We buy motors for a group of machine-tool builders, whose feed axes all run from one family of servo drives. We request a design for a three-phase servo motor with a 180 mm flange, with feedback for those drives.

1. Volume is 5,000 a year. This is a middle-priced product: cost counts, but so does a long working life.
2. Rating: 4.3 kW, 27 N m continuous at 1,500 rpm, 67 N m peak, in both directions. It must turn smoothly at low speed, since ripple marks the work.
3. The drive gives 380 V three-phase, at most 12 A continuous and 30 A peak.
4. The machine takes a 180 mm square flange with a 114.3 h7 pilot, in a recess 5 mm deep. Four M12 bolts on a 200 mm circle go in from the motor's side.
5. Couplings and pulleys fit a 35 h6 shaft end that stands 65 mm out of the mounting face, with a 10 x 8 key and an M12 end thread.
6. Belts load the shaft with 1,600 N radially, 39 mm from the mounting face, and 800 N axially either way. Bearings must last 10,000 hours so loaded at rated speed.
7. Room: 320 mm behind the mounting face and 165 mm above the shaft's axis, without plugs. Mass at most 28 kg.
8. Our cables end in a four-pole MIL-DTL-5015 plug, shell size 24, earth included, and a 28 mm 15-pin plug with a 34 mm nut, tightened by hand. The drive supplies 5 V and reads 2,500 lines a turn with commutation tracks.
9. Coolant mist and chips: IP54, shaft exit included. Ambient is 0 to 40 °C in use; stored machines may stand at -20 °C.
10. The feedback device must be replaceable with the motor on its machine.

The designer's answer:

**What the torque asks of the rotor**

I start with the air gap, because torque sets the size of everything else. A totally enclosed motor without a fan can hold roughly 10 to 20 kPa of shear at the gap continuously. At 1,500 rpm 27 N m is only 4.24 kW, just over 1 % short of 4.3 kW, so I rate the motor at 27.4 N m. With a 100 mm stator bore and a 120 mm stack, that needs 27.4 / (2π × 0.05² × 0.12) = 14.5 kPa, and the 67 N m peak needs 36 kPa. A bore of 80 mm would make a lighter rotor, but the same shear then needs a stack of 120 × (100/80)² = 188 mm. That adds 68 mm to a motor that already comes to 287 mm, and the limit is 320. So it is 100 by 120.

The rotor carries surface magnets, eight poles, 4 mm thick in the middle. Over them goes a glass band of 0.3 mm, which leaves 0.65 mm of air. At 1,500 rpm a 49 g magnet pulls outward with only 0.049 × 0.047 × 157² = 57 N, and peak torque pushes it sideways with 67 / 16 / 0.047 = 89 N, so bond and band have an easy life.

For the winding I weigh coils spread over many slots against one coil on each tooth. At eight poles a spread coil spans 45 degrees, 49 mm at mid-slot, and must cross its neighbours at both ends. A tooth coil in twelve slots spans 30 degrees, 32 mm, and crosses nothing. Its end turns stand 21 mm out of the core. I take the tooth coils.

Their price is cogging. Twelve slots and eight poles give 24 pulls a turn, one every 15 degrees. Two rows of magnets set 7.5 degrees apart put the pulls of one row against those of the other. I get the offset without a second lamination: the pole ribs stand 3.75 degrees off the keyway, and the rear pack is turned over.

Each coil has 36 turns of 1.5 mm wire, four in series to a phase. I estimate 167 V per 1,000 rpm, hence 250 V at rated speed, which leaves the drive room under 380 V. That is √3 × 167 / 104.7 = 2.76 N m per ampere, or 9.9 A at 27.4 N m. At the peak the iron begins to saturate, and I allow 27 A.

**Getting the heat out**

A phase has about 48 m of wire, 0.63 ohm when hot, so the copper loses 3 × 10² × 0.63 = 190 W. The housing must take this from the core. A cast frame would need draft: one degree over 204 mm is 3.6 mm of wall to bore away again. An extrusion has none, and fins cost nothing extra once the die exists. I choose 6063-T6, 177 mm across its flats, with eleven grooves in each of its left and right sides. Four corner channels run its whole length, so that the M12 bolts reach the flange from behind. A 24 mm washer clears the barrel by 2.5 mm.

The outside is about 0.2 m². At 10 W/m²K and 60 K above the air it sheds 120 W; the rest, and the iron's loss, must leave through the flange.

The core is shrunk in 0.25 mm tight. Aluminium outgrows steel by 0.0018 mm per kelvin on this diameter, so 0.1 mm remains at 100 °C. At the slack end of the bands 0.02 mm remains: 0.02/160 × 69,000 × 5.5/80 = 0.6 MPa, which over 100 mm of seat, at a friction of 0.15, holds about 360 N m. Heated to 140 °C, the housing opens by 0.45 mm and the stator drops in with 0.2 mm of play.

The fit has two costs. The finned sides are softer than the flat top and bottom, so the housing is pulled oval. Its two 161 mm registers are therefore finished after the stator is in, true to the stator's bore. The other cost is stress, which I return to below.

**Shaft and bearings**

The belt pulls 57 mm ahead of the front bearing's middle, and the bearings stand 197 mm apart. The front one carries 1,600 × 254/197 = 2,060 N, about 2,110 N with its share of the rotor; the rear one carries about 500 N. A 6208 in front locates the shaft both ways, between a shoulder and a circlip. A 6206 at the rear floats against a wave washer of 110 N, so the shaft can grow.

With 910 N of thrust the 6208's equivalent load is 0.56 × 2,110 + 1.75 × 910 = 2,770 N. Against a catalogue rating of about 29.5 kN that gives 1,200 million turns, or 13,000 hours at 1,500 rpm.

The shaft is C45. Its worst bending is where the 35 mm end meets the front bearing's seat: 1,600 N × 44 mm / 4,210 mm³ = 17 MPa. Even a notch factor of 4 makes that 68 MPa, far below C45's fatigue limit of about 250. Stiffness and standard seats set its size.

A seal on the bearing's 40 mm would leave only the outer 59 mm of the shaft end for hubs. So the seal is one for a 35 mm shaft, in a 62 mm bore, and the 35 h6 runs back under it. Its lip goes on over a thin fitting sleeve, which guards it from the keyway. That leaves a land of 1.85 mm in front of the circlip groove. The 800 N of thrust toward the rear shears it over π × 37.5 × 1.85 = 218 mm², at 4 MPa.

The shields are aluminium, and a bearing set straight into them would come loose: at 100 °C an 80 mm seat opens by 0.07 mm more than the ring. So both bearings sit in steel liners, shrunk in 0.1 mm tight and then bored to size. With its bands at their slackest, the front liner's grip is all but gone at 100 °C: it must be made tighter, or its retaining compound shown to hold hot.

**Castings, sheets and insulation**

At 5,000 a year, the shields, both covers and the connector pedestal are A380 die castings. Draft and even walls follow from that; only fits, seats, faces and holes are cut. The flange is 18 mm thick but cored from behind, with 24 mm bosses under the bolts, trimmed a little toward the corners. An M12 at 40 kN presses there with 40,000 / 300 mm² = 133 MPa, below the alloy's 160; how much preload creeps away in a hot flange is to be worked out.

Stator and rotor sheets, 240 of each, come from one progressive die, the rotor's out of the stator's middle. The stator stack is welded in six outer notches. The rotor's sheets are bonded into two packs, pressed on over a key, with a drilled aluminium balance ring at each end.

Aramid laminate lines the slots, and moulded nylon caps the ends of the teeth. A folded strip of the same laminate parts the two phases that share a slot.

**Two plugs and an encoder**

The power socket sits on a pedestal over the rear winding ends, where the leads come straight up through a grommet. The pedestal's bare pad and the earth lug share one milled seat on the housing. The leads make a turn inside, so the socket lifts 45 mm for soldering.

The encoder is bought: 2,500 lines with commutation tracks, on a 1:10 taper with a flat in line with the rotor's key. Its plug could sit on the end of the cover, but plug and cable would then lengthen the motor. I put it on top, 36 mm behind the rear shield. That leaves 19 mm for fingers beside the 34 mm nut, and the socket stays below the housing's top.

**Building and opening it**

The wound stator goes into the hot housing and the registers are finished. The rotor, with front shield, bearing, seal and cover already on it, is guided in from the front against the pull of the magnets. Rear shield, encoder and cover follow, then pedestal and power socket.

To change the encoder, four screws free the cover, and an M6 screw in the hub jacks it off its taper. The new one is turned in its slots, 8 degrees each way, while direct current holds the rotor.

**Check against the brief**

- Volume and price: the processes suit 5,000 a year; not costed, which must be done before release.
- Rating: 27.4 N m at 1,500 rpm is 4.3 kW. Continuous and peak torque, and winding temperature in air of 40 °C, are to be tested. The motor relies on a flange that conducts 70 W and the iron's loss; I ask the buyer whether every machine can take that.
- Smoothness: to be tested.
- Current: 10 A and 27 A by estimate; to be tested.
- Flange and pilot: met, 180 mm square with four holes on 200 mm. The pilot is 114.265 to 114.3 mm, and 4 mm high for the 5 mm recess.
- Shaft end: met. It stands 65 mm out and is 35 h6 all the way. Key and thread are 10 x 8 and M12. Hubs have room up to the bearing cover, 3.2 mm out, which is less than the pilot's height, but must be clamped clear of it.
- Shaft loads and bearing life: met for fatigue by calculation, 13,000 hours against 10,000. The grease's life when hot isn't shown: it must be calculated, and a better grease ordered if it falls short.
- Room: met, 287 mm of 320 behind the face and 149 mm of 165 above the axis, dust cap included.
- Mass: met by estimate, 25 kg of 28.
- Plugs and signals: met, with a size 24 socket of four pins, earth included, a 28 mm one of 15, and 2,500 lines with commutation tracks at 5 V.
- IP54: lip seal, O-rings and gaskets are in place; to be tested.
- Storage at -20 °C: not shown. As drawn, the housing's hoop stress is then 0.32/160 × 69,000 = 140 MPa. As the lamination die wears, the fit grows tighter. With sheets 0.08 mm over, the same sum gives 0.40/160 × 69,000 = 173 MPa, just over the yield of 170. So the die is renewed when they are 0.04 mm over: 0.36/160 × 69,000 = 155 MPa, for more die upkeep. That takes the core as rigid; it gives a little, but the margin is still thin. That sum spreads the stretch evenly, but the thin walls behind the grooves, 5.5 mm against 8.5 mm at the top, take more than their share, and a tenth more is yield. So their stress is to be worked out before release, the barrel thickened if it is too high, and their strain measured cold.
- Encoder change on the machine: missed within the 320 mm of room; it can be done only where the machine opens behind the motor. The cover must come back 34 mm to clear the encoder's plug, which takes it to 321 mm, and a screwdriver needs room behind that. The encoder must also be phased again, as after any removal of the rear shield. The shields have no dowels. Before release I ask the buyer whether every machine opens behind the motor; if not, the cover must be reworked to come off within 320 mm, tools included, which may cost finger room at the signal plug. The model doesn't have that cover.

The shrink also narrows the air gap, unevenly; how far is to be tested. That stays open, as the price of a core that sheds its heat without glue or dowels: if too little of the 0.65 mm is left, the stator's bore must be punched wider.

design.py (build123d, millimetres) builds the pieces and their assembly, and ends with product, the parts list, where each made piece names the folder of its shop programs. Its other words: bodies: what moves as one, the first standing still; joins: how the copies of a body hold; joints: a tree, each at 0 in the pose drawn; loose: taken away before the rest moves; flexible: thin and springy; cables: drawn only; order: each copy with the way it comes from, and how far; show: about six seconds of the product at work; stands: false if it is held, hung or bolted down; mounted: what a wall, door or bench holds; part_of: the larger machine; in_place: wound, tied or threaded where it sits; carries: the load of its use; yearly: how many are made in a year; spec: the ratings, loads, sizes and flows of such a product; drives: what moves each axis; tolerances: datums, sizes and fits that matter, by piece. Part 1 of 3:

FILE: design.py
"""Three-phase permanent-magnet servo motor, 180 mm flange, 4.3 kW, 27.4 N m at 1,500 rpm."""
from functools import cache
from math import atan2, cos, degrees, hypot, radians, sin, sqrt, tan

from build123d import *


# Stations (_Z) run along the shaft from the mounting face toward the rear; y is up.

# Casting and fits
STOCK = 0.6  # machining stock on the die castings
OUTER_DRAFT, INNER_DRAFT = 1.2, 2
CORING_DRAFT, POCKET_DRAFT = 3, 4
CAST_FILLET, ROOT_FILLET = 1.5, 0.8
LEAD_IN = 0.5
SPIGOT_PLAY = 0.1  # the covers
REGISTER_PLAY = 0.02  # the shields centre the rotor, H7/h7
SHRINK_FIT = 0.1  # bearing liners and balance rings stay tight when the motor is hot
STATOR_FIT = 0.25  # shrunk in at 140 C; 0.1 of it is left when the housing runs at 100 C
CORE_FIT = 0.03  # the rotor's packs are pressed on cold
BEARING_FIT = 0.012
KEY_FIT, KEY_PLAY = 0.02, 0.06
DRILL_POINT = 140
PITCH = {3: 0.5, 4: 0.7, 6: 1, 8: 1.25, 12: 1.75}
TAP_DRILL = {3: 2.5, 4: 3.3, 8: 6.8, 12: 10.2}
CLEARANCE = {3: 3.4, 4: 4.5, 8: 9}
PILOT_PIN_D, PILOT_PIN_L = 3.2, 9  # cored lead for M4
CORD, CORD_GROOVE_W, CORD_GROOVE_DEPTH = 2, 2.65, 1.5  # O-rings

# Bands of the fits: under and over the diameter as drawn
PILOT_BAND, SHAFT_BAND = (-0.015, 0.02), (-0.006, 0.01)  # 114.3 h7 and 35 h6
FRONT_JOURNAL_BAND, REAR_JOURNAL_BAND = (-0.01, 0.006), (-0.01, 0.003)  # 40 k6 and 30 k6
FRONT_SEAT_BAND, REAR_SEAT_BAND = (-0.015, 0.015), (-0.01, 0.009)  # 80 H7 and 62 G6
FRONT_BOSS_BAND, REAR_BOSS_BAND = (-0.025, 0.01), (-0.021, 0.009)  # K7, for the liners
STATOR_BAND, CORE_BAND = (-0.04, 0.04), (-0.065, 0.01)  # both fits grow tighter as the lamination die wears; it is renewed when the stator's sheets are 0.04 over

# Front shield: the 180 frame's standard face, 4 x M12 on 200, pilot 114.3 h7
FLANGE, FLANGE_T = 180, 18
FLANGE_CORNER_D, FLANGE_BLEND = 233, 12
MOUNT_PCD, MOUNT_D = 200, 13.5
PILOT_D, PILOT_H, PILOT_PLAY = 114.3, 4, 0.02
BODY_SCREW_PCD = 185
BODY_SCREW_SPREAD = 14  # degrees each side of the diagonals
BODY_CBORE_D, FRONT_CBORE_DEPTH = 14, 9
RECESS_ID, RECESS_OD, RECESS_DEPTH = 130, 159, 9
RECESS_RIBS, RECESS_RIB_W, RECESS_RIB_SUNK = 8, 5, 2
COVER_SEAT_D, COVER_SEAT_Z = 105, 5.5
SHIELD_WALL = 4.5
REGISTER_D = 161  # where the shields centre in the housing
SPIGOT_L, SPIGOT_ID, SPIGOT_GROOVE_AT = 7, 152, 2
FRONT_BOSS_D = 95
FRONT_SHOULDER_D, FRONT_SHOULDER_T = 72, 4  # behind the bearing
FRONT_TRENCH_ID, FRONT_TRENCH_OD = 111, 123  # hollow behind the pilot
SHIELD_RIB_W, FRONT_RIB_Z = 2.5, 17.5
LUG_BOSS_D, FRONT_LUG_Z = 8, 19  # round the M4 threads
CORING_ID, CORING_FLOOR_Z = 165, 5  # pockets in the back of the flange
CORING_WALL, CORING_WEB, CORING_SLIT = 3, 5.5, 3.6
CORING_GROOVE_W, CORING_GROOVE_Z = 3.2, 12.5
MOUNT_BOSS_D = 24  # bears the ISO 7089 washer of an M12 8.8 bolt at 80 N m
SCREW_BOSS_D = 20.5

# Bearings: bore, outside, width, ball, number of balls
FRONT_BEARING = (40, 80, 18, 12, 9)  # 6208
REAR_BEARING = (30, 62, 16, 9.5, 9)  # 6206
FRONT_BEARING_Z, REAR_BEARING_Z = 9, 207
FRONT_LINER_D, REAR_LINER_D, LINER_SUNK = 85, 67, 0.5
FRONT_SEAT_PLAY, REAR_SEAT_PLAY = 0.015, 0.02  # H7, and G6 where the ring floats; bored after the liners are shrunk in
WAVE_OD, WAVE_ID, WAVE_T, WAVES = 61, 51, 0.5, 4
WAVE_GAP, WAVE_PRELOAD = 2.5, 0.2  # it is 4.5 high when free, and is drawn a tenth into each seat
CLIP_GROOVE_D, CLIP_GROOVE_W = 37.5, 1.85  # DIN 471
CLIP_T, CLIP_OD = 1.75, 47
FRONT_SHOULDER_Z = FRONT_BEARING_Z + FRONT_BEARING[2]
REAR_FLOOR_Z = REAR_BEARING_Z + REAR_BEARING[2] + WAVE_GAP

# Bearing cover and lip seal
COVER_D, COVER_FACE_Z = 104.5, -3.2
COVER_SCREWS, COVER_SCREW_PCD = 6, 94
COVER_CBORE_D, COVER_CBORE_DEPTH = 8, 4.4
POCKET_ID, POCKET_OD, POCKET_DEPTH = 71, 98, 5
SPOKE_W, SPOKE_BOSS_D = 7, 12.5
SEAL_D, SEAL_W, SEAL_Z = 62, 8, -2.7
SEAL_STOP_D, SEAL_STOP_T = 54, 1.5
COVER_SPIGOT_ID = 71
COVER_THREAD = 9.5

# Housing
BODY, BODY_L = 177, 204
BLOCK_W, BLOCK_R = 111, 1  # each side, between the corner channels
BARREL_D = 171
GROOVES, GROOVE_PITCH, GROOVE_W = 11, 7, 4.8
FIN_R = 0.6
TOP_GROOVES = ((44, 2.5, 1.5), (31, 5, 3))  # from the middle, width, depth
FLUTE_PITCH, FLUTE_W, FLUTE_DEPTH = 2, 1.2, 0.4
SIDE_FLUTES, CHANNEL_FLUTES = 8, 10
EXTRUDED_BORE = 158
SEAT_L, SEAT_END_D = 126, 160.04  # where the boring bar doesn't reach, the stator's seat is cut from the rear, a little wider
REGISTER_L = SPIGOT_L + 1
BODY_THREAD = 20
REAR_Z = FLANGE_T + BODY_L

# Rear shield
REAR_T, REAR_PROUD, REAR_CORNER_R = 10, 0.5, 2.5
REAR_CBORE_DEPTH = 5
REAR_BOSS_D, REAR_HOLE_D = 76, 22
REAR_RIBS, REAR_RIB_SUNK = 8, 3
FIELD_DEPTH, FIELD_RIM, FIELD_BOSS_D = 4, 2.5, 18  # the sunken field on the back
WELL_DEPTH = 7  # under the encoder
BACK_Z = REAR_Z + REAR_T

# Encoder cover
HOOD_D, HOOD_L = 100, 55
HOOD_WALL, HOOD_EDGE_R = 3, 5
HOOD_RING, HOOD_GROOVE_DEPTH = 91, 1.65  # a greased O-ring, lightly squeezed: the cover comes off by hand
HOOD_BORE = HOOD_RING + 2 * HOOD_GROOVE_DEPTH
HOOD_RIM_D, HOOD_RIM_T = 105, 6
HOOD_SPIGOT_L, HOOD_SPIGOT_ID, HOOD_GROOVE_AT = 6, 84, 1.5
HOOD_SCREW_PCD, HOOD_EAR_D = 116, 12
HOOD_THREAD, HOOD_LUG_Z = 9.5, REAR_Z - 3
TOWER_W, TOWER_H, TOWER_AT = 35, 67, 36  # carries the signal socket, with a finger's room between the plug's nut and the shield
TOWER_WELL, TOWER_WELL_DEPTH, TOWER_BOSS_D = (30.5, 30), 28, 5.8

# Pedestal
PEDESTAL, PEDESTAL_H, PEDESTAL_R = 44, 36, 5
PEDESTAL_Z = 194
PEDESTAL_DRAFT, PEDESTAL_CORE_DRAFT = 0.8, 1.7
PEDESTAL_WALL, PEDESTAL_FLOOR = 2.5, 4
PEDESTAL_PAD, PEDESTAL_BOSS_D = 35, 8
PEDESTAL_SCREWS = (26, 12)
WINDOW_W, WINDOW_L, WINDOW_R, WINDOW_AT = 19, 29, 6, -1.5
GASKET_T, GASKET_GAP = 1, 0.8  # free and squeezed
LEAD_HOLE_D, LEAD_HOLE_AT, GROMMET_BORE = 14, 3, 10
PAD_SEAT, PAD_SEAT_DEPTH = PEDESTAL_PAD + 0.2, 0.5  # bare metal inside the gasket: it locates and earths the pedestal
EARTH_AT = -10.5  # the lug lies on the same bare seat
LUG_D, LUG_T, LUG_REACH, LUG_H = 8, 0.8, 6.5, 5
LOCK_WASHER = (4.3, 9, 0.5)  # DIN 137
SERRATED_WASHER, SERRATIONS = (3.2, 6, 0.4), 9  # DIN 6798 A: bites through the finish of the power socket's flange

# Sockets: flange, its thickness, hole square, shell, shell's height, rear body, its length, holes
POWER_SOCKET = (44, 3, 34.9, 38.1, 19, 31, 8, 3.7)  # MIL-DTL-5015 shell size 24
SIGNAL_SOCKET = (35, 2.5, 27, 28, 16, 22, 7, 3.4)  # 28 mm 15-pin socket
SOCKET_R = 4.5
SOCKET_THREAD = 8
POWER_PIN_SQUARE, SOLDER_CUP_L = 11, 6
CAP_D, CAP_L = 40.5, 18
CAP_LIP_D, CAP_TOP_T = 42, 1.5
TAB_REACH, STRAP_W, STRAP_AT = 25, 8, 21

# Stator
SLOTS = 12
STATOR_D, STATOR_BORE = 160, 100
STACK, STACK_Z = 120, 44
SHEET = 0.5  # with its insulating coat
TOOTH_W, SLOT_MOUTH = 13.5, 4
SLOT_TOP, SLOT_BOTTOM, SLOT_R = 52, 72, 0.8
NEEDLE_LANE = 3.5  # stays free between the two coils of a slot, for the winder's 3 mm needle
PEG_PCD, PEG_D, PEG_L = 149, 3, 3
WELD_NOTCH_W, WELD_NOTCH_DEPTH = 7, 2
FILM, FILM_BEND_R, LINER_PLAY = 0.3, 0.5, 0.05  # aramid paper laminate NMN, class F
LINER_OUT = 4  # liners and wedges stand out of the core: 4.5 of creepage from wire to iron
SEPARATOR_OUT, SEPARATOR_PLAY = 22, 0.02  # the phase separators stand past the end turns
WEDGE_W, WEDGE_T = 13, 1
INSULATOR_WALL, INSULATOR_DRAFT, INSULATOR_REACH = 1.2, 1, 77
FOOT_W, FOOT_H, FOOT_TAB_T = 13.2, 4.5, 1.5  # the insulator stands between the liners' ends
INNER_CHEEK, OUTER_CHEEK = (53.2, 24, 15), (72.4, 32, 16)  # from the axis, width, height
TURNS, WIRE_D, ENAMELLED_D = 36, 1.5, 1.6  # the copper fills half of a coil's section
COIL_RIDGES, CHEEK_GAP = 9, 0.2  # the turns are drawn as one body
TAIL_H, COIL_START, COIL_FINISH = 21, (57, -6), (66, 6)  # the wire's ends
LEAD_D, JUMPER_D, LEAD_PITCH = 2.6, 2.4, 3.2
BUNDLE_D, BUNDLE_START = 3.8, 245  # the three phase leads in the grommet
# Each lead makes a turn in the pedestal, so that the socket lifts 45 for soldering. Rows: radius, degrees from its cup, height
SERVICE_LOOP = ((14, -253, 14), (16, -240, 17.5), (15.5, -193, 22.5), (11, -129, 14.5), (5.5, -50, 13.5))
SHEETS = round(STACK / SHEET)
STACK_END_Z = STACK_Z + STACK
SLOT_ANGLE = 360 / SLOTS
FIRST_TOOTH = 90 + 2.5 * SLOT_ANGLE  # the phases begin at the side, so that their leads have slack
COIL_L, LINER_L, SEPARATOR_L = (STACK + 2 * out for out in (FOOT_H, LINER_OUT, SEPARATOR_OUT))

# Rotor: two rows of magnets, skewed against cogging
POLES, SKEW = 8, 7.5
ROTOR_D, ROTOR_BORE = 90, 45
MAGNET_T, MAGNET_EDGE, MAGNET_ARC = 4, 1.4, 42
BOND, BAND_T = 0.05, 0.3
POLE_RIB_W, POLE_RIB_H = 2, 1
VENT_PCD, VENT_D = 68, 10
RING_D, RING_T = 92, 6
RING_HOLES, RING_HOLE_PCD, RING_HOLE_D = 12, 78, 6

# Shaft: end 35 h6 with a DIN 6885 keyway and a DIN 332 M12 centre
SHAFT_D, SHAFT_OUT, SHAFT_PLAY = 35, 65, 0.01
SHAFT_SHOULDER_Z, SHAFT_CHAMFER = SEAL_Z + SEAL_W, 1  # the seal runs on the 35 h6
END_THREAD, END_THREAD_L, END_CENTRE_D = 12, 25, 15
OUTPUT_KEY, OUTPUT_KEYWAY_DEPTH = (10, 8, 50), 5
KEY_SCREW_Z, KEY_CBORE_DEPTH, KEY_THREAD = -27, 3.2, 6.5
ROTOR_KEY, ROTOR_KEYWAY_DEPTH = (14, 9, 110), 5.5
COLLAR_D, NECK_D, STUB_D = 49, 37, 20
TAPER_D, TAPER_L, TAPER = 10, 14, 1 / 10  # the encoder's seat
TAPER_THREAD, TAPER_CENTRE_D = 10, 5.5
FLAT_Y, FLAT_L, FLAT_PLAY = 3.5, 3, 0.05  # in line with the rotor's key: it clocks the encoder to the magnets

# Encoder
ENCODER_Z = BACK_Z + HOOD_SPIGOT_L
ENCODER_D, ENCODER_L = 48, 17
ENCODER_HUB_D, ENCODER_HUB_L = 15, 18
HUB_FLOOR_AT, FORCING_THREAD = TAPER_L + 0.5, 6  # an M6 screw jacks the hub off its taper
BOARD_AT, BOARD_T = 19.5, 1.6
WING_D, WING_W, WING_T = 83, 44, 0.4
WING_SCREWS, WING_LUG_W, WING_THREAD = 74, 11, 9
WING_LUG_Z = REAR_Z + 4  # beside the bearing boss, round the ends of the mount screws' holes
WING_TRIM = 8  # degrees each way in the wings' slots, to set the commutation tracks
HEADER, HEADER_AT = (5, 18, 3), 18
PLUG_GRIP, PLUG_FIT = 3.5, 0.04
HARNESS_D, HARNESS_LOOP_R = 3.5, 33  # slack for lifting the cover
CHIPS = ((-17, 0), (-9, 8), (-9, -8), (0, 14), (0, -14), (9, 8), (9, -8))  # comparators and line drivers

# Packing on the shaft. Rows: station, share of full width, share of full height, drop, height of the creases
WRAP_R, WRAP_KEY_ROOM = 18.5, 0.7
WRAP_ROWS = ((-13, 1, 1, 0, 0.8), (-21, 1, 1, 0, 1.4), (-32, 1, 1, 0, 0), (-36, 1, 1, 0, 0), (-46, 1, 1, 0, 1.3),
             (-56, 1, 1, 0, 0.8), (-66, 1, 1, 0, 1.1), (-75, 1, 0.8, -1, 1.6), (-82, 0.8, 0.3, 0, 1))
TIE_Z, TIE_W, TIE_T = -34, 2.5, 1
TIE_HEAD, TIE_HEAD_AT = (4, 5, 4.5), -35


def polar(r, angle):
    return (r * cos(radians(angle)), r * sin(radians(angle)))


def lean(depth, angle):
    """How far a drafted wall moves over that depth."""
    return depth * tan(radians(angle))


def square(side, other=None):
    return [(i * side / 2, j * (other or side) / 2) for i, j in ((1, 1), (-1, 1), (-1, -1), (1, -1))]


def mirrored(points):
    return [*points, *[(p[0], -p[1], *p[2:]) for p in points[::-1]]]


def circle_of(count, d, start=0):
    return [polar(d / 2, start + k * 360 / count) for k in range(count)]


MOUNT_HOLES = circle_of(4, MOUNT_PCD, 45)
BODY_SCREWS = [polar(BODY_SCREW_PCD / 2, corner + side * BODY_SCREW_SPREAD) for corner in (45, 135, 225, 315) for side in (-1, 1)]
COVER_HOLES = circle_of(COVER_SCREWS, COVER_SCREW_PCD)
HOOD_HOLES = circle_of(4, HOOD_SCREW_PCD, 45)
WING_HOLES = circle_of(2, WING_SCREWS)


def outline(points, plane=Plane.XZ):
    """A closed sketch through the points; a third number rounds that corner."""
    with BuildSketch(plane) as sketch:
        with BuildLine():
            Polyline(*[p[:2] for p in points], close=True)
        make_face()
        for radius in {p[2] for p in points if len(p) == 3}:
            corners = [p[:2] for p in points if p[2:] == (radius,)]
            fillet([v for v in sketch.vertices() if any(hypot(v.X - x, v.Y - y) < 0.001 for x, y in corners)], radius)
    return sketch.sketch


def downward(z):
    """A sketch plane at that station that looks toward the shaft end."""
    return Plane((0, 0, z), x_dir=(1, 0, 0), z_dir=(0, 0, -1))


def drafted(sketch, height, draft):
    """A sketch on the XY plane, drawn up with draft."""
    with BuildPart() as block:
        extrude(sketch, height, taper=draft)
    return block.part


def drill_depth(size, thread):
    return thread + 2 * PITCH[size]


def point_length(d):
    return d / 2 / tan(radians(DRILL_POINT / 2))


def tapped_hole(size, thread):
    """The room of a blind tapped hole that runs from z = 0 toward -z."""
    core, depth = TAP_DRILL[size], drill_depth(size, thread)
    with BuildPart() as hole:
        revolve(outline([(0, 0), (size / 2, 0), (size / 2, -thread), (core / 2, -thread), (core / 2, -depth), (0, -depth - point_length(core))]), Axis.Z)
    return hole.part


def cored_hole(d, z0, z1, draft=INNER_DRAFT):
    """The room of a core pin that is d across at z0 and tapers toward z1."""
    with BuildPart() as pin:
        revolve(outline([(0, z0), (d / 2, z0), (d / 2 - lean(abs(z1 - z0), draft), z1), (0, z1)]), Axis.Z)
    return pin.part


def cored_step(d, z0, z1, draft=INNER_DRAFT):
    """The same, for a pin that ends on a shoulder of the casting: its edge is rounded."""
    with BuildPart() as pin:
        revolve(outline([(0, z0), (d / 2, z0), (d / 2 - lean(abs(z1 - z0), draft), z1, ROOT_FILLET), (0, z1)]), Axis.Z)
    return pin.part


def boss(d, z0, z1):
    """A cast boss with a rounded top, d across at z1, whose foot is at z0."""
    with BuildPart() as post:
        revolve(outline([(0, z0), (d / 2 + lean(abs(z1 - z0), INNER_DRAFT), z0), (d / 2, z1, 1), (0, z1)]), Axis.Z)
    return post.part


def rib(width, r0, r1, foot, top, draft=INNER_DRAFT):
    """A radial rib along x with drafted flanks and a rounded crest."""
    root = width / 2 + lean(abs(top - foot), draft)
    with BuildPart() as web:
        extrude(outline([(-root, foot), (root, foot), (width / 2, top, 1), (-width / 2, top, 1)], Plane.YZ.offset(r0)), r1 - r0, dir=(1, 0, 0))
    return web.part


def spigot(d, play, root, length, groove_at, way, depth=CORD_GROOVE_DEPTH):
    """Half section of a spigot with its O-ring groove, from its root to its tip."""
    r, floor = (d - play) / 2, d / 2 - depth
    steps = [(r, 0), (r, groove_at), (floor, groove_at), (floor, groove_at + CORD_GROOVE_W), (r, groove_at + CORD_GROOVE_W), (r, length - LEAD_IN), (r - LEAD_IN, length)]
    return [(radius, root + way * along) for radius, along in steps]


# ---------------------------------------------------------------- shields and covers

def flange_coring(inset):
    """The pockets in the back of the flange, with their walls moved in by the draft."""
    wall, web, slit = CORING_WALL + inset, CORING_WEB + 2 * inset, CORING_SLIT - inset
    with BuildSketch(mode=Mode.PRIVATE) as bosses:
        with Locations(*MOUNT_HOLES):
            Circle(MOUNT_BOSS_D / 2 + inset)
        # a slit parts each mounting boss from the corner wall, but for a web
        Circle(FLANGE_CORNER_D / 2 - CORING_WALL - slit, mode=Mode.INTERSECT)
        with Locations(*BODY_SCREWS):
            Circle(SCREW_BOSS_D / 2 + inset)
        for k, corner in enumerate(circle_of(4, FLANGE_CORNER_D, 45)):
            with Locations(MOUNT_HOLES[k]):
                for end in (*BODY_SCREWS[2 * k:2 * k + 2], corner):
                    span = Vector(end) - Vector(MOUNT_HOLES[k])
                    SlotCenterPoint(span / 2, span, web)
    with BuildSketch() as pockets:
        Rectangle(FLANGE - 2 * wall, FLANGE - 2 * wall)
        Circle(FLANGE_CORNER_D / 2 - wall, mode=Mode.INTERSECT)
        Circle(CORING_ID / 2 + inset, mode=Mode.SUBTRACT)
        add(bosses.sketch, mode=Mode.SUBTRACT)
        fillet(pockets.vertices(), ROOT_FILLET)
    return pockets.sketch


@cache
def front_shield_casting():
    face, back, tip = -STOCK, FLANGE_T + STOCK, -PILOT_H - STOCK
    boss_end, spigot_end = FRONT_SHOULDER_Z + FRONT_SHOULDER_T, FLANGE_T + SPIGOT_L
    web, hub_web = RECESS_DEPTH + SHIELD_WALL, COVER_SEAT_Z + SHIELD_WALL
    with BuildPart() as casting:
        with BuildSketch(mode=Mode.PRIVATE) as plate:
            Rectangle(FLANGE, FLANGE)
            Circle(FLANGE_CORNER_D / 2, mode=Mode.INTERSECT)
            fillet(plate.vertices(), FLANGE_BLEND)
        with Locations(downward(back)):
            add(drafted(plate.sketch, back - face, OUTER_DRAFT))
        # pilot, housing spigot and bearing boss
        pilot, register = PILOT_D / 2 + STOCK, REGISTER_D / 2 + STOCK
        revolve(outline([(0, tip), (pilot - lean(PILOT_H, INNER_DRAFT), tip), (pilot, face), (register, face), (register, back),
                         (register - lean(SPIGOT_L, INNER_DRAFT), spigot_end), (SPIGOT_ID / 2 - 1, spigot_end), (FRONT_BOSS_D / 2 + 1, boss_end), (0, boss_end)]), Axis.Z)
        # hollow for the winding ends
        inner_step, outer_step = FRONT_TRENCH_ID / 2, FRONT_TRENCH_OD / 2
        revolve(outline([(FRONT_BOSS_D / 2, boss_end), (FRONT_BOSS_D / 2 + lean(boss_end - hub_web, INNER_DRAFT), hub_web, CAST_FILLET),
                         (inner_step, hub_web, CAST_FILLET), (inner_step + lean(hub_web - SHIELD_WALL, POCKET_DRAFT), SHIELD_WALL, CAST_FILLET),
                         (outer_step - lean(web - SHIELD_WALL, POCKET_DRAFT), SHIELD_WALL, CAST_FILLET), (outer_step, web, CAST_FILLET),
                         (SPIGOT_ID / 2 - lean(spigot_end - web, POCKET_DRAFT), web, CAST_FILLET), (SPIGOT_ID / 2, spigot_end), (SPIGOT_ID / 2, boss_end)]), Axis.Z, mode=Mode.SUBTRACT)
        with PolarLocations(0, COVER_SCREWS):
            add(rib(SHIELD_RIB_W, FRONT_BOSS_D / 2, SPIGOT_ID / 2 + 1, SHIELD_WALL - 1, FRONT_RIB_Z, CORING_DRAFT))
        with Locations(*COVER_HOLES):
            add(boss(LUG_BOSS_D, hub_web - 1, FRONT_LUG_Z))
        # coring of the flange
        mouths, floors = flange_coring(0).faces(), flange_coring(lean(back - CORING_FLOOR_Z, CORING_DRAFT)).faces()
        for mouth in mouths:
            loft([Pos(0, 0, back) * mouth, Pos(0, 0, CORING_FLOOR_Z) * min(floors, key=lambda floor: (floor.center() - mouth.center()).length)], ruled=True, mode=Mode.SUBTRACT)
        groove, slope = CORING_ID / 2 - 0.3, lean(back - CORING_GROOVE_Z, POCKET_DRAFT)
        revolve(outline([(groove, back), (groove + slope, CORING_GROOVE_Z, 0.8), (groove + CORING_GROOVE_W - slope, CORING_GROOVE_Z, 0.8), (groove + CORING_GROOVE_W, back)]), Axis.Z, mode=Mode.SUBTRACT)
        # ring recess with its sunken ribs
        slope = lean(RECESS_DEPTH + STOCK, POCKET_DRAFT)
        revolve(outline([(RECESS_ID / 2, face), (RECESS_ID / 2 + slope, RECESS_DEPTH, CAST_FILLET), (RECESS_OD / 2 - slope, RECESS_DEPTH, CAST_FILLET), (RECESS_OD / 2, face)]), Axis.Z, mode=Mode.SUBTRACT)
        with PolarLocations(0, RECESS_RIBS):
            add(rib(RECESS_RIB_W, RECESS_ID / 2 - 1, RECESS_OD / 2 + 1, RECESS_DEPTH + 1, RECESS_RIB_SUNK, POCKET_DRAFT))
        # cored bores and holes
        add(cored_hole(COVER_SEAT_D - STOCK, tip, COVER_SEAT_Z - STOCK, POCKET_DRAFT), mode=Mode.SUBTRACT)
        add(cored_hole(FRONT_LINER_D - STOCK, COVER_SEAT_Z - STOCK, FRONT_SHOULDER_Z - STOCK), mode=Mode.SUBTRACT)
        add(cored_hole(FRONT_SHOULDER_D - STOCK, FRONT_SHOULDER_Z - STOCK, boss_end, POCKET_DRAFT), mode=Mode.SUBTRACT)
        with Locations(*COVER_HOLES):
            add(cored_hole(PILOT_PIN_D, COVER_SEAT_Z - STOCK, COVER_SEAT_Z - STOCK + PILOT_PIN_L), mode=Mode.SUBTRACT)
        with Locations(*MOUNT_HOLES):
            add(cored_hole(MOUNT_D - STOCK, face, back), mode=Mode.SUBTRACT)
        with Locations(*BODY_SCREWS):
            add(cored_hole(BODY_CBORE_D - STOCK, face, FRONT_CBORE_DEPTH - STOCK, POCKET_DRAFT), mode=Mode.SUBTRACT)
            add(cored_hole(CLEARANCE[8] - STOCK, FRONT_CBORE_DEPTH - STOCK, back, POCKET_DRAFT), mode=Mode.SUBTRACT)
    return casting.part


PILOT_R = (PILOT_D - PILOT_PLAY) / 2
FRONT_FACE = [(PILOT_R - LEAD_IN, -PILOT_H), (PILOT_R, -PILOT_H + LEAD_IN), (PILOT_R, 0), (FLANGE_CORNER_D / 2 + 1, 0)]
FRONT_BORES = [(COVER_SEAT_D / 2 + LEAD_IN, -PILOT_H), (COVER_SEAT_D / 2, -PILOT_H + LEAD_IN), (COVER_SEAT_D / 2, COVER_SEAT_Z),
               (FRONT_LINER_D / 2 + LEAD_IN, COVER_SEAT_Z), (FRONT_LINER_D / 2, COVER_SEAT_Z + LEAD_IN), (FRONT_LINER_D / 2, FRONT_SHOULDER_Z),
               (FRONT_SHOULDER_D / 2, FRONT_SHOULDER_Z), (FRONT_SHOULDER_D / 2, FRONT_SHOULDER_Z + FRONT_SHOULDER_T + 1)]
FRONT_SPIGOT = spigot(REGISTER_D, REGISTER_PLAY, FLANGE_T, SPIGOT_L, SPIGOT_GROOVE_AT, 1)


def make_front_shield():
    rim, clear = FRONT_FACE[-1][0], -PILOT_H - 2
    with BuildPart() as shield:
        add(front_shield_casting())
        revolve(outline([(0, clear), (0, FRONT_BORES[-1][1]), *FRONT_BORES[::-1], *FRONT_FACE, (rim, clear)]), Axis.Z, mode=Mode.SUBTRACT)
        revolve(outline([(rim, FLANGE_T), *FRONT_SPIGOT, (rim, FLANGE_T + SPIGOT_L)]), Axis.Z, mode=Mode.SUBTRACT)
        with Locations(downward(0)):
            with Locations(*MOUNT_HOLES):
                Hole(MOUNT_D / 2, FLANGE_T)
            with Locations(*BODY_SCREWS):
                CounterBoreHole(CLEARANCE[8] / 2, BODY_CBORE_D / 2, FRONT_CBORE_DEPTH, FLANGE_T)
        with Locations(downward(COVER_SEAT_Z)), Locations(*COVER_HOLES):
            add(tapped_hole(4, COVER_THREAD), mode=Mode.SUBTRACT)
    return shield.part


def spoke_pocket(face):
    """The room of one pocket between two spokes."""
    depth = COVER_FACE_Z + POCKET_DEPTH - face
    with BuildPart() as pocket:
        for down in (0, depth):
            inset = lean(down, POCKET_DRAFT)
            with BuildSketch(Plane.XY.offset(face + down)) as sector:
                Circle(POCKET_OD / 2 - inset)
                Circle(POCKET_ID / 2 + inset, mode=Mode.SUBTRACT)
                Polygon((0, 0), (COVER_D, 0), polar(COVER_D, 360 / COVER_SCREWS), align=None, mode=Mode.INTERSECT)
                with PolarLocations(COVER_SCREW_PCD / 2, COVER_SCREWS):
                    Rectangle(COVER_D / 2, SPOKE_W + 2 * inset, mode=Mode.SUBTRACT)
                    Circle(SPOKE_BOSS_D / 2 + inset, mode=Mode.SUBTRACT)
                fillet(sector.vertices(), CAST_FILLET)
        loft(ruled=True)
        fillet(pocket.edges().group_by(Axis.Z)[-1], 1)
    return pocket.part


@cache
def bearing_cover_casting():
    face, back, tip = COVER_FACE_Z - STOCK, COVER_SEAT_Z + STOCK, FRONT_BEARING_Z + STOCK
    rim, nose, stop = COVER_D / 2 + STOCK, FRONT_BEARING[1] / 2 + STOCK, SEAL_Z + SEAL_W
    with BuildPart() as casting:
        revolve(outline([(0, face), (rim - lean(back - face, INNER_DRAFT), face), (rim, back), (nose, back, ROOT_FILLET), (nose - lean(tip - back, POCKET_DRAFT), tip), (0, tip)]), Axis.Z)
        add(cored_step(SEAL_D - STOCK, face, stop - STOCK, POCKET_DRAFT), mode=Mode.SUBTRACT)
        add(cored_hole(SEAL_STOP_D - STOCK, stop - STOCK, stop + SEAL_STOP_T, POCKET_DRAFT), mode=Mode.SUBTRACT)
        add(cored_step(COVER_SPIGOT_ID, tip, stop + SEAL_STOP_T, 2 * POCKET_DRAFT), mode=Mode.SUBTRACT)
        with PolarLocations(0, COVER_SCREWS):
            add(spoke_pocket(face), mode=Mode.SUBTRACT)
        with Locations(*COVER_HOLES):
            add(cored_step(COVER_CBORE_D - STOCK, face, face + COVER_CBORE_DEPTH, POCKET_DRAFT), mode=Mode.SUBTRACT)
    return casting.part


COVER_FRONT = [(SEAL_STOP_D / 2, SEAL_Z + SEAL_W + SEAL_STOP_T + 1), (SEAL_STOP_D / 2, SEAL_Z + SEAL_W), (SEAL_D / 2, SEAL_Z + SEAL_W),
               (SEAL_D / 2, COVER_FACE_Z + LEAD_IN), (SEAL_D / 2 + LEAD_IN, COVER_FACE_Z)]
COVER_BACK = [((FRONT_BEARING[1] - SPIGOT_PLAY) / 2 - LEAD_IN, FRONT_BEARING_Z), ((FRONT_BEARING[1] - SPIGOT_PLAY) / 2, FRONT_BEARING_Z - LEAD_IN),
              ((FRONT_BEARING[1] - SPIGOT_PLAY) / 2, COVER_SEAT_Z), (COVER_D / 2 - LEAD_IN, COVER_SEAT_Z), (COVER_D / 2, COVER_SEAT_Z - LEAD_IN), (COVER_D / 2, COVER_FACE_Z)]


def make_bearing_cover():
    with BuildPart() as cover:
        add(bearing_cover_casting())
        revolve(outline([(SEAL_STOP_D / 2, FRONT_BEARING_Z), *COVER_FRONT[1:], *COVER_BACK[::-1]]), Axis.Z, mode=Mode.INTERSECT)
        with Locations(downward(COVER_FACE_Z)), Locations(*COVER_HOLES):
            CounterBoreHole(CLEARANCE[4] / 2, COVER_CBORE_D / 2, COVER_CBORE_DEPTH, COVER_SEAT_Z - COVER_FACE_Z)
    return cover.part


def cross_section(proud, corner_r):
    """The body's outline: a barrel between four flat sides, with a channel behind each mounting hole."""
    with BuildSketch() as section:
        Rectangle(BODY + 2 * proud, BLOCK_W + 2 * proud)
        Rectangle(BLOCK_W + 2 * proud, BODY + 2 * proud)
        Circle(BARREL_D / 2 + proud)
        if corner_r:
            fillet(section.vertices(), corner_r)
    return section.sketch


def flutes(corner, count, along, into):
    """Points of a row of fine vee flutes that starts at a block's corner."""
    start, along, into = Vector(corner), Vector(along), Vector(into)
    return [tuple(start + along * (k * FLUTE_PITCH + side * FLUTE_W / 2) + into * (0 if side else FLUTE_DEPTH))[:2] for k in range(1, count + 1) for side in (-1, 0, 1)]


@cache
def housing_section():
    flat, block, barrel = BODY / 2, BLOCK_W / 2, BARREL_D / 2
    side, top = (flat, block), (block, flat)
    rim = [(0, 0), (block, 0), (block, GROOVE_W / 2)]
    for k in range(1, GROOVES // 2 + 1):
        low, high = (k - 1) * GROOVE_PITCH + GROOVE_W / 2, k * GROOVE_PITCH - GROOVE_W / 2
        rim += [(flat, low, FIN_R), (flat, high, FIN_R), (block, high), (block, high + GROOVE_W)]
    rim += [(flat, rim[-1][1], FIN_R), *flutes(side, SIDE_FLUTES, (0, -1), (-1, 0))[::-1], (*side, BLOCK_R), *flutes(side, CHANNEL_FLUTES, (-1, 0), (0, -1)), (block, block),
            *flutes(top, CHANNEL_FLUTES, (0, -1), (-1, 0))[::-1], (*top, BLOCK_R)]
    for at, width, depth in TOP_GROOVES:
        rim += [(at + width / 2, flat, FIN_R), (at + width / 2, flat - depth, FIN_R), (at - width / 2, flat - depth, FIN_R), (at - width / 2, flat, FIN_R)]
    with BuildSketch() as section:
        add(outline([*rim, (0, flat)], Plane.XY))
        Circle(barrel)
        mirror(about=Plane.YZ)
        mirror(about=Plane.XZ)
        Circle(EXTRUDED_BORE / 2, mode=Mode.SUBTRACT)
        with Locations(*BODY_SCREWS):
            Circle(TAP_DRILL[8] / 2, mode=Mode.SUBTRACT)
    return section.sketch


def register(end, way):
    return [(REGISTER_D / 2 + LEAD_IN, end), (REGISTER_D / 2, end + way * 2 * LEAD_IN), (REGISTER_D / 2, end + way * REGISTER_L)]


HOUSING_FRONT_BORE = [*register(FLANGE_T, 1), (STATOR_D / 2, FLANGE_T + REGISTER_L + 2), (STATOR_D / 2, FLANGE_T + SEAT_L)]
HOUSING_REAR_BORE = [*register(REAR_Z, -1), (EXTRUDED_BORE / 2, REAR_Z - REGISTER_L)]
HOUSING_TOP = Plane((0, BODY / 2, PEDESTAL_Z), x_dir=(-1, 0, 0), z_dir=(0, 1, 0))  # its y runs to the rear
HOUSING_TOP_TAPS = [*square(*PEDESTAL_SCREWS), (0, EARTH_AT)]
HOUSING_TOP_WALL = BODY / 2 - sqrt(EXTRUDED_BORE**2 / 4 - (PEDESTAL_SCREWS[0] / 2 + 2) ** 2)


def make_housing():
    with BuildPart() as housing:
        with BuildSketch(Plane.XY.offset(FLANGE_T)):
            add(housing_section())
        extrude(amount=BODY_L)
        # registers, and the stator's seat with its shoulder
        revolve(outline([(0, FLANGE_T), *HOUSING_FRONT_BORE, (SEAT_END_D / 2, FLANGE_T + SEAT_L), (SEAT_END_D / 2, STACK_END_Z), (0, STACK_END_Z)]), Axis.Z, mode=Mode.SUBTRACT)
        revolve(outline([(0, REAR_Z), *HOUSING_REAR_BORE, (0, REAR_Z - REGISTER_L)]), Axis.Z, mode=Mode.SUBTRACT)
        with Locations(downward(FLANGE_T), Plane.XY.offset(REAR_Z)), Locations(*BODY_SCREWS):
            Hole(8 / 2, BODY_THREAD)
        with Locations(HOUSING_TOP):
            with Locations(*HOUSING_TOP_TAPS):
                Hole(4 / 2, HOUSING_TOP_WALL + 1)
            with Locations((0, LEAD_HOLE_AT)):
                Hole(LEAD_HOLE_D / 2, HOUSING_TOP_WALL + 1)
        with BuildSketch(HOUSING_TOP):
            RectangleRounded(PAD_SEAT, PAD_SEAT, PEDESTAL_R)
        extrude(amount=-PAD_SEAT_DEPTH, mode=Mode.SUBTRACT)
    return housing.part


def rear_field(inset):
    """The sunken field between the rear shield's rim and the seat of the encoder cover."""
    with BuildSketch() as field:
        add(cross_section(REAR_PROUD - FIELD_RIM - inset, 0))
        with Locations(*BODY_SCREWS):
            Circle(FIELD_BOSS_D / 2 + inset, mode=Mode.SUBTRACT)
        add(max(field.faces(), key=lambda face: face.area), mode=Mode.REPLACE)
        fillet(field.vertices(), 1)
    return field.sketch


def encoder_well(inset):
    """The room inside the cover's spigot, between the two lugs that carry the encoder's wings."""
    with BuildSketch() as well:
        Circle(HOOD_SPIGOT_ID / 2 - inset)
        with PolarLocations(WING_SCREWS, 2):
            SlotCenterToCenter(WING_SCREWS, WING_LUG_W + 2 * inset, mode=Mode.SUBTRACT)
        fillet(well.vertices().filter_by(lambda v: abs(v.X) > WING_SCREWS / 2 + 1), CAST_FILLET)
    return well.sketch


@cache
def rear_shield_casting():
    face, back, field = REAR_Z - STOCK, BACK_Z + STOCK, BACK_Z - FIELD_DEPTH
    web, hub_web = field - FIELD_DEPTH, BACK_Z - FIELD_DEPTH
    spigot_end, hood, register_r, seat = REAR_Z - SPIGOT_L, HOOD_BORE / 2 + STOCK, REGISTER_D / 2 + STOCK, HOOD_RIM_D / 2 + 0.5
    with BuildPart() as casting:
        with BuildSketch(Plane.XY.offset(face)):
            add(cross_section(REAR_PROUD, REAR_CORNER_R))
        extrude(amount=back - face, taper=OUTER_DRAFT)
        loft([Pos(0, 0, back) * rear_field(0), Pos(0, 0, field) * rear_field(lean(back - field, POCKET_DRAFT))], ruled=True, mode=Mode.SUBTRACT)
        # housing spigot, bearing boss, and the seat and spigot for the encoder cover
        step = seat - SHIELD_WALL + 1
        revolve(outline([(0, REAR_BEARING_Z), (REAR_BOSS_D / 2 + 1, REAR_BEARING_Z), (SPIGOT_ID / 2 - 1, spigot_end), (register_r - lean(SPIGOT_L, INNER_DRAFT), spigot_end),
                         (register_r, face), (register_r, field), (seat + lean(back - field, POCKET_DRAFT), field, 1), (seat, back), (hood, back),
                         (hood - lean(HOOD_SPIGOT_L, INNER_DRAFT), ENCODER_Z), (0, ENCODER_Z)]), Axis.Z)
        loft([Pos(0, 0, ENCODER_Z) * encoder_well(0), Pos(0, 0, ENCODER_Z - WELL_DEPTH) * encoder_well(lean(WELL_DEPTH, POCKET_DRAFT))], ruled=True, mode=Mode.SUBTRACT)
        revolve(outline([(REAR_BOSS_D / 2, REAR_BEARING_Z), (REAR_BOSS_D / 2 + lean(hub_web - REAR_BEARING_Z, INNER_DRAFT), hub_web, CAST_FILLET),
                         (step - lean(hub_web - web, POCKET_DRAFT), hub_web, CAST_FILLET), (step, web, CAST_FILLET),
                         (SPIGOT_ID / 2 - lean(web - spigot_end, POCKET_DRAFT), web, CAST_FILLET), (SPIGOT_ID / 2, spigot_end), (SPIGOT_ID / 2, REAR_BEARING_Z)]), Axis.Z, mode=Mode.SUBTRACT)
        with PolarLocations(0, REAR_RIBS, 180 / REAR_RIBS):
            add(rib(SHIELD_RIB_W, REAR_BOSS_D / 2, SPIGOT_ID / 2 + 1, hub_web, spigot_end + REAR_RIB_SUNK, CORING_DRAFT))
        with Locations(*HOOD_HOLES):
            add(boss(LUG_BOSS_D, web + 1, HOOD_LUG_Z))
            add(cored_hole(HOOD_EAR_D, field - 1, back, POCKET_DRAFT))
            add(cored_hole(PILOT_PIN_D, back, back - PILOT_PIN_L), mode=Mode.SUBTRACT)
        with Locations(*WING_HOLES):
            add(boss(LUG_BOSS_D, hub_web + 1, WING_LUG_Z))
        fillet(casting.edges(Select.NEW), ROOT_FILLET)
        with Locations(*WING_HOLES):
            add(cored_hole(PILOT_PIN_D, ENCODER_Z, ENCODER_Z - PILOT_PIN_L), mode=Mode.SUBTRACT)
        with Locations(*BODY_SCREWS):
            add(cored_hole(BODY_CBORE_D - 2 * STOCK, back, back - REAR_CBORE_DEPTH, POCKET_DRAFT), mode=Mode.SUBTRACT)
            add(cored_hole(CLEARANCE[8] - STOCK, back - REAR_CBORE_DEPTH, face, POCKET_DRAFT), mode=Mode.SUBTRACT)
        add(cored_hole(REAR_LINER_D - STOCK, REAR_BEARING_Z, REAR_FLOOR_Z - STOCK), mode=Mode.SUBTRACT)
        add(cored_hole(REAR_HOLE_D, REAR_FLOOR_Z - STOCK, BACK_Z, POCKET_DRAFT), mode=Mode.SUBTRACT)
    return casting.part


REAR_BORE = [(REAR_LINER_D / 2 + LEAD_IN, REAR_BEARING_Z), (REAR_LINER_D / 2, REAR_BEARING_Z + LEAD_IN), (REAR_LINER_D / 2, REAR_FLOOR_Z), (0, REAR_FLOOR_Z)]
REAR_SPIGOT = spigot(REGISTER_D, REGISTER_PLAY, REAR_Z, SPIGOT_L, SPIGOT_GROOVE_AT, -1)
HOOD_SPIGOT = spigot(HOOD_BORE, SPIGOT_PLAY, BACK_Z, HOOD_SPIGOT_L, HOOD_GROOVE_AT, 1, HOOD_GROOVE_DEPTH)
REAR_RIM_R = hypot(BODY, BLOCK_W) / 2 + 2


def make_rear_shield():
    with BuildPart() as shield:
        add(rear_shield_casting())
        revolve(outline([(0, REAR_BEARING_Z), *REAR_BORE]), Axis.Z, mode=Mode.SUBTRACT)
        revolve(outline([(REAR_RIM_R, REAR_Z), *REAR_SPIGOT, (REAR_RIM_R, REAR_Z - SPIGOT_L)]), Axis.Z, mode=Mode.SUBTRACT)
        revolve(outline([(REAR_RIM_R, BACK_Z), *HOOD_SPIGOT, (REAR_RIM_R, ENCODER_Z)]), Axis.Z, mode=Mode.SUBTRACT)
        with Locations((0, 0, BACK_Z)):
            with Locations(*BODY_SCREWS):
                CounterBoreHole(CLEARANCE[8] / 2, BODY_CBORE_D / 2, REAR_CBORE_DEPTH, REAR_T)
            with Locations(*HOOD_HOLES):
                add(tapped_hole(4, HOOD_THREAD), mode=Mode.SUBTRACT)
        with Locations((0, 0, ENCODER_Z)), Locations(*WING_HOLES):
            add(tapped_hole(4, WING_THREAD), mode=Mode.SUBTRACT)
    return shield.part


TOWER_TOP = Plane((0, TOWER_H, BACK_Z + TOWER_AT), x_dir=(-1, 0, 0), z_dir=(0, 1, 0))
HOOD_MOUTH = [(HOOD_BORE / 2 + LEAD_IN, BACK_Z), (HOOD_BORE / 2, BACK_Z + 2 * LEAD_IN), (HOOD_BORE / 2, ENCODER_Z + LEAD_IN), (HOOD_BORE / 2 - 2, ENCODER_Z + LEAD_IN + 2)]


def cover_room():
    face, floor, inside = BACK_Z - STOCK, BACK_Z + HOOD_L - HOOD_WALL, HOOD_BORE / 2 - STOCK
    with BuildPart() as room:
        revolve(outline([(0, face), (inside, face), (inside - lean(HOOD_L, INNER_DRAFT), floor, 2), (0, floor)]), Axis.Z)
    return room.part


def tower_well(depth):
    """The opening of the socket tower at that depth under its face, with a screw boss in each corner."""
    inset = lean(depth, CORING_DRAFT)
    x, y, corner = TOWER_WELL[0] / 2 - inset, TOWER_WELL[1] / 2 - inset, (SIGNAL_SOCKET[2] - TOWER_BOSS_D) / 2 - inset
    quarter = [(x, corner, 1.5), (corner, corner, 2), (corner, y, 1.5)]
    return outline(mirrored([*quarter, *[(-u, v, radius) for u, v, radius in quarter[::-1]]]), TOWER_TOP.offset(-depth))


def tower_core():
    """The side core that opens the socket tower."""
    with BuildPart() as core:
        loft([tower_well(-3), tower_well(TOWER_WELL_DEPTH)], ruled=True)
    return core.part


TOWER_FRONT = Plane((0, TOWER_H, BACK_Z + TOWER_AT - TOWER_W / 2 - LEAD_IN), x_dir=(1, 0, 0), z_dir=(0, -lean(1, INNER_DRAFT), 1))  # the side core forms it


def tower_block():
    end, length = BACK_Z + HOOD_L, TOWER_W + 2 * HOOD_WALL
    slope = lean(length, OUTER_DRAFT)
    with BuildPart() as tower:
        with BuildSketch(Plane.XY.offset(end - length)):
            RectangleRounded(TOWER_W + 2 * slope, TOWER_H + STOCK + slope, 2, align=(Align.CENTER, Align.MIN))
        extrude(amount=length, taper=OUTER_DRAFT)
        split(bisect_by=TOWER_FRONT, keep=Keep.TOP)
    return tower.part


@cache
def encoder_cover_casting():
    face, end = BACK_Z - STOCK, BACK_Z + HOOD_L
    with BuildPart() as casting:
        revolve(outline([(0, face), (HOOD_D / 2, face), (HOOD_D / 2 - lean(end - face, OUTER_DRAFT), end, HOOD_EDGE_R), (0, end)]), Axis.Z)
        with BuildSketch(Plane.XY.offset(face)) as rim:
            Circle(HOOD_RIM_D / 2)
            with PolarLocations(0, 2, 45, 180):
                SlotCenterToCenter(HOOD_SCREW_PCD, HOOD_EAR_D)
            fillet(rim.vertices().filter_by(lambda v: hypot(v.X, v.Y) < HOOD_RIM_D / 2 + 0.1), 3)
        extrude(amount=HOOD_RIM_T + STOCK, taper=INNER_DRAFT)
        fillet(casting.edges(Select.NEW), ROOT_FILLET)
        add(tower_block())
        fillet(casting.edges(Select.NEW), ROOT_FILLET)
        add(cover_room(), mode=Mode.SUBTRACT)
        add(tower_core(), mode=Mode.SUBTRACT)
    return casting.part


def make_encoder_cover():
    with BuildPart() as cover:
        add(encoder_cover_casting())
        split(bisect_by=Plane.XY.offset(BACK_Z), keep=Keep.TOP)
        split(bisect_by=TOWER_TOP, keep=Keep.BOTTOM)
        revolve(outline([(0, BACK_Z), *HOOD_MOUTH, (0, HOOD_MOUTH[-1][1])]), Axis.Z, mode=Mode.SUBTRACT)
        with Locations((0, 0, BACK_Z + HOOD_RIM_T)), Locations(*HOOD_HOLES):
            Hole(CLEARANCE[4] / 2, HOOD_RIM_T)
        with Locations(TOWER_TOP), Locations(*square(SIGNAL_SOCKET[2])):
            add(tapped_hole(3, SOCKET_THREAD), mode=Mode.SUBTRACT)
    return cover.part


@cache
def pedestal_casting():
    top = PEDESTAL_H
    mouth = PEDESTAL - 2 * (lean(top, PEDESTAL_DRAFT) + PEDESTAL_WALL)
    with BuildPart() as casting:
        with BuildSketch(Plane.XY.offset(GASKET_GAP)):
            RectangleRounded(PEDESTAL, PEDESTAL, PEDESTAL_R)
        extrude(amount=top - GASKET_GAP, taper=PEDESTAL_DRAFT)
        # the pad is faced bare; it bears on the housing's seat and sets the gasket's squeeze
        with BuildSketch(mode=Mode.PRIVATE) as pad:
            RectangleRounded(PEDESTAL_PAD, PEDESTAL_PAD, PEDESTAL_R)
        with Locations(downward(GASKET_GAP)):
            add(drafted(pad.sketch, GASKET_GAP + PAD_SEAT_DEPTH + STOCK, 2 * POCKET_DRAFT))
        with BuildSketch(mode=Mode.PRIVATE) as room:
            Rectangle(mouth, mouth)
            with Locations(*square(POWER_SOCKET[2])):
                Circle(PEDESTAL_BOSS_D / 2, mode=Mode.SUBTRACT)
            fillet(room.vertices(), 2.5)
        with Locations(downward(top)):
            add(drafted(room.sketch, top - PEDESTAL_FLOOR, PEDESTAL_CORE_DRAFT), mode=Mode.SUBTRACT)
        fillet(casting.faces().filter_by(Plane.XY).sort_by_distance((0, 0, PEDESTAL_FLOOR))[0].edges(), 0.8)
        with BuildSketch(Plane.XY.offset(-PAD_SEAT_DEPTH - STOCK)):
            with Locations((0, WINDOW_AT)):
                RectangleRounded(WINDOW_W, WINDOW_L, WINDOW_R)
        extrude(amount=PEDESTAL_FLOOR + PAD_SEAT_DEPTH + STOCK, taper=POCKET_DRAFT * 1.5, mode=Mode.SUBTRACT)
    return casting.part

def make_pedestal():
    with BuildPart() as pedestal:
        add(pedestal_casting())
        split(bisect_by=Plane.XY.offset(-PAD_SEAT_DEPTH), keep=Keep.TOP)
        with Locations((0, 0, PEDESTAL_FLOOR)), Locations(*square(*PEDESTAL_SCREWS)):
            Hole(CLEARANCE[4] / 2, PEDESTAL_FLOOR + PAD_SEAT_DEPTH)
        with Locations((0, 0, PEDESTAL_H)), Locations(*square(POWER_SOCKET[2])):
            add(tapped_hole(3, SOCKET_THREAD), mode=Mode.SUBTRACT)
    return pedestal.part


# ---------------------------------------------------------------- shaft

RING_Z = STACK_Z - RING_T
CLIP_Z = FRONT_BEARING_Z - CLIP_GROOVE_W
END_R = (SHAFT_D - SHAFT_PLAY) / 2
JOURNAL_R, REAR_JOURNAL_R = (FRONT_BEARING[0] + BEARING_FIT) / 2, (REAR_BEARING[0] + BEARING_FIT) / 2
SEAT_END_Z, JOURNAL_END_Z, SHAFT_END_Z = STACK_END_Z + RING_T + 2, REAR_FLOOR_Z - 1, ENCODER_Z + TAPER_L
SHAFT_FRONT = [(END_R - SHAFT_CHAMFER, -SHAFT_OUT), (END_R, -SHAFT_OUT + SHAFT_CHAMFER), (END_R, SHAFT_SHOULDER_Z),
               (JOURNAL_R - LEAD_IN, SHAFT_SHOULDER_Z), (JOURNAL_R, SHAFT_SHOULDER_Z + 1.5), (JOURNAL_R, FRONT_SHOULDER_Z),
               (COLLAR_D / 2 - LEAD_IN, FRONT_SHOULDER_Z), (COLLAR_D / 2, FRONT_SHOULDER_Z + LEAD_IN), (COLLAR_D / 2, RING_Z)]
SHAFT_REAR = [(TAPER_D / 2 - TAPER_L * TAPER / 2, SHAFT_END_Z), (TAPER_D / 2, ENCODER_Z), (STUB_D / 2 - LEAD_IN, ENCODER_Z), (STUB_D / 2, ENCODER_Z - LEAD_IN),
              (STUB_D / 2, JOURNAL_END_Z), (REAR_JOURNAL_R - LEAD_IN, JOURNAL_END_Z), (REAR_JOURNAL_R, JOURNAL_END_Z - 1), (REAR_JOURNAL_R, REAR_BEARING_Z),
              (NECK_D / 2 - LEAD_IN, REAR_BEARING_Z), (NECK_D / 2, REAR_BEARING_Z - LEAD_IN), (NECK_D / 2, SEAT_END_Z),
              (ROTOR_BORE / 2 - LEAD_IN, SEAT_END_Z), (ROTOR_BORE / 2, SEAT_END_Z - 1.5), (ROTOR_BORE / 2, RING_Z)]
OUTPUT_KEY_Y, ROTOR_KEY_Y = SHAFT_D / 2 - OUTPUT_KEYWAY_DEPTH, ROTOR_BORE / 2 - ROTOR_KEYWAY_DEPTH
OUTPUT_KEY_Z, ROTOR_KEY_Z = -SHAFT_OUT + SHAFT_CHAMFER + OUTPUT_KEY[2] / 2, STACK_Z + STACK / 2


def keyway_floor(y, z):
    return Plane((0, y, z), x_dir=(0, 0, 1), z_dir=(0, 1, 0))


def make_shaft():
    with BuildPart() as shaft:
        revolve(outline([(0, -SHAFT_OUT), *SHAFT_FRONT, *SHAFT_REAR[::-1], (0, SHAFT_END_Z)]), Axis.Z)
        revolve(outline([(CLIP_GROOVE_D / 2, CLIP_Z), (COLLAR_D, CLIP_Z), (COLLAR_D, FRONT_BEARING_Z), (CLIP_GROOVE_D / 2, FRONT_BEARING_Z)]), Axis.Z, mode=Mode.SUBTRACT)
        with BuildSketch(keyway_floor(OUTPUT_KEY_Y, -SHAFT_OUT)):
            SlotOverall(2 * (OUTPUT_KEY[2] + SHAFT_CHAMFER), OUTPUT_KEY[0])
        with BuildSketch(keyway_floor(ROTOR_KEY_Y, ROTOR_KEY_Z)):
            SlotOverall(ROTOR_KEY[2], ROTOR_KEY[0] - KEY_FIT)
        with BuildSketch(keyway_floor(FLAT_Y, SHAFT_END_Z)):
            Rectangle(2 * FLAT_L, TAPER_D)
        extrude(amount=ROTOR_KEY[1], mode=Mode.SUBTRACT)
        with Locations(keyway_floor(OUTPUT_KEY_Y, KEY_SCREW_Z)):
            add(tapped_hole(3, KEY_THREAD), mode=Mode.SUBTRACT)
        with Locations(downward(-SHAFT_OUT)):
            add(tapped_hole(END_THREAD, END_THREAD_L), mode=Mode.SUBTRACT)
            add(cored_hole(END_CENTRE_D, 0, -4, 30), mode=Mode.SUBTRACT)
        with Locations((0, 0, SHAFT_END_Z)):
            add(tapped_hole(4, TAPER_THREAD), mode=Mode.SUBTRACT)
            add(cored_hole(TAPER_CENTRE_D, 0, -2, 30), mode=Mode.SUBTRACT)
    return shaft.part


def make_output_key():
    """DIN 6885, round at its inner end, held by one screw."""
    width, height, length = OUTPUT_KEY
    with BuildPart() as key:
        with BuildSketch():
            SlotOverall(length, width)
            Rectangle(length / 2, width, align=(Align.MAX, Align.CENTER))
        extrude(amount=height)
        chamfer(key.edges().filter_by(Plane.XY), 0.4)
        with Locations((KEY_SCREW_Z - OUTPUT_KEY_Z, 0, height)):
            CounterBoreHole(CLEARANCE[3] / 2, 3, KEY_CBORE_DEPTH, height)
    return key.part


def make_rotor_key():
    """DIN 6885 form A."""
    width, height, length = ROTOR_KEY
    with BuildPart() as key:
        with BuildSketch():
            SlotOverall(length, width)
        extrude(amount=height)
        chamfer(key.edges().filter_by(Plane.XY), 0.5)
    return key.part


# ---------------------------------------------------------------- rotor

POLE_ANGLE = 360 / POLES
FIRST_RIB = 90 + SKEW / 2  # off the keyway by half the skew: turned over, the same lamination makes the second row
FIRST_POLE = FIRST_RIB + POLE_ANGLE / 2
ROW_L = STACK / 2
ROW_COUNT = round(ROW_L / SHEET)
CORE_KEYWAY, CORE_KEYWAY_R = (ROTOR_KEY[0] + KEY_PLAY, ROTOR_KEY_Y + ROTOR_KEY[1] + 0.3), 0.4
CORE_BORE = ROTOR_BORE - CORE_FIT
MAGNET_CROWN = ROTOR_D / 2 + MAGNET_T
MAGNET_CORNER = polar(ROTOR_D / 2 + MAGNET_EDGE, MAGNET_ARC / 2)
CROWN_R = (MAGNET_CORNER[1] ** 2 + (MAGNET_CROWN - MAGNET_CORNER[0]) ** 2) / (2 * (MAGNET_CROWN - MAGNET_CORNER[0]))


def make_rotor_lamination():
    """Punched from the middle of the stator's sheet."""
    with BuildPart() as lamination:
        with BuildSketch() as blank:
            Circle(ROTOR_D / 2)
            with PolarLocations(ROTOR_D / 2, POLES, FIRST_RIB):
                Rectangle(2 * POLE_RIB_H, POLE_RIB_W)
            Circle(CORE_BORE / 2, mode=Mode.SUBTRACT)
            RectangleRounded(*CORE_KEYWAY, CORE_KEYWAY_R, align=(Align.CENTER, Align.MIN), mode=Mode.SUBTRACT)
            with PolarLocations(VENT_PCD / 2, POLES, FIRST_POLE):
                Circle(VENT_D / 2, mode=Mode.SUBTRACT)
        extrude(blank.sketch, SHEET)
    return lamination.part


def make_magnet():
    """A loaf-shaped arc, thickest in the middle."""
    seat = ROTOR_D / 2 + BOND
    with BuildPart() as magnet:
        with BuildSketch():
            with BuildLine():
                ThreePointArc(polar(seat, -MAGNET_ARC / 2), (seat, 0), polar(seat, MAGNET_ARC / 2))
                Line(polar(seat, MAGNET_ARC / 2), MAGNET_CORNER)
                ThreePointArc(MAGNET_CORNER, (MAGNET_CROWN, 0), (MAGNET_CORNER[0], -MAGNET_CORNER[1]))
                Line((MAGNET_CORNER[0], -MAGNET_CORNER[1]), polar(seat, -MAGNET_ARC / 2))
            make_face()
        extrude(amount=ROW_L / 2 - 0.1, both=True)
    return magnet.part


def make_rotor_band():
    """Glass tape drawn tight over the crowns of one row."""
    with BuildPart() as band:
        for over, mode in ((BAND_T, Mode.ADD), (0, Mode.SUBTRACT)):
            with BuildSketch():
                RegularPolygon(MAGNET_CROWN - CROWN_R, POLES)
                offset(amount=CROWN_R + BOND + over)
            extrude(amount=ROW_L / 2 - 1, both=True, mode=mode)
    return band.part


def sleeve(bore, d, length, edge=LEAD_IN):
    """Half section of a ring with all four edges chamfered."""
    inner, outer = bore / 2, d / 2
    return [(inner, edge), (inner + edge, 0), (outer - edge, 0), (outer, edge), (outer, length - edge), (outer - edge, length), (inner + edge, length), (inner, length - edge)]
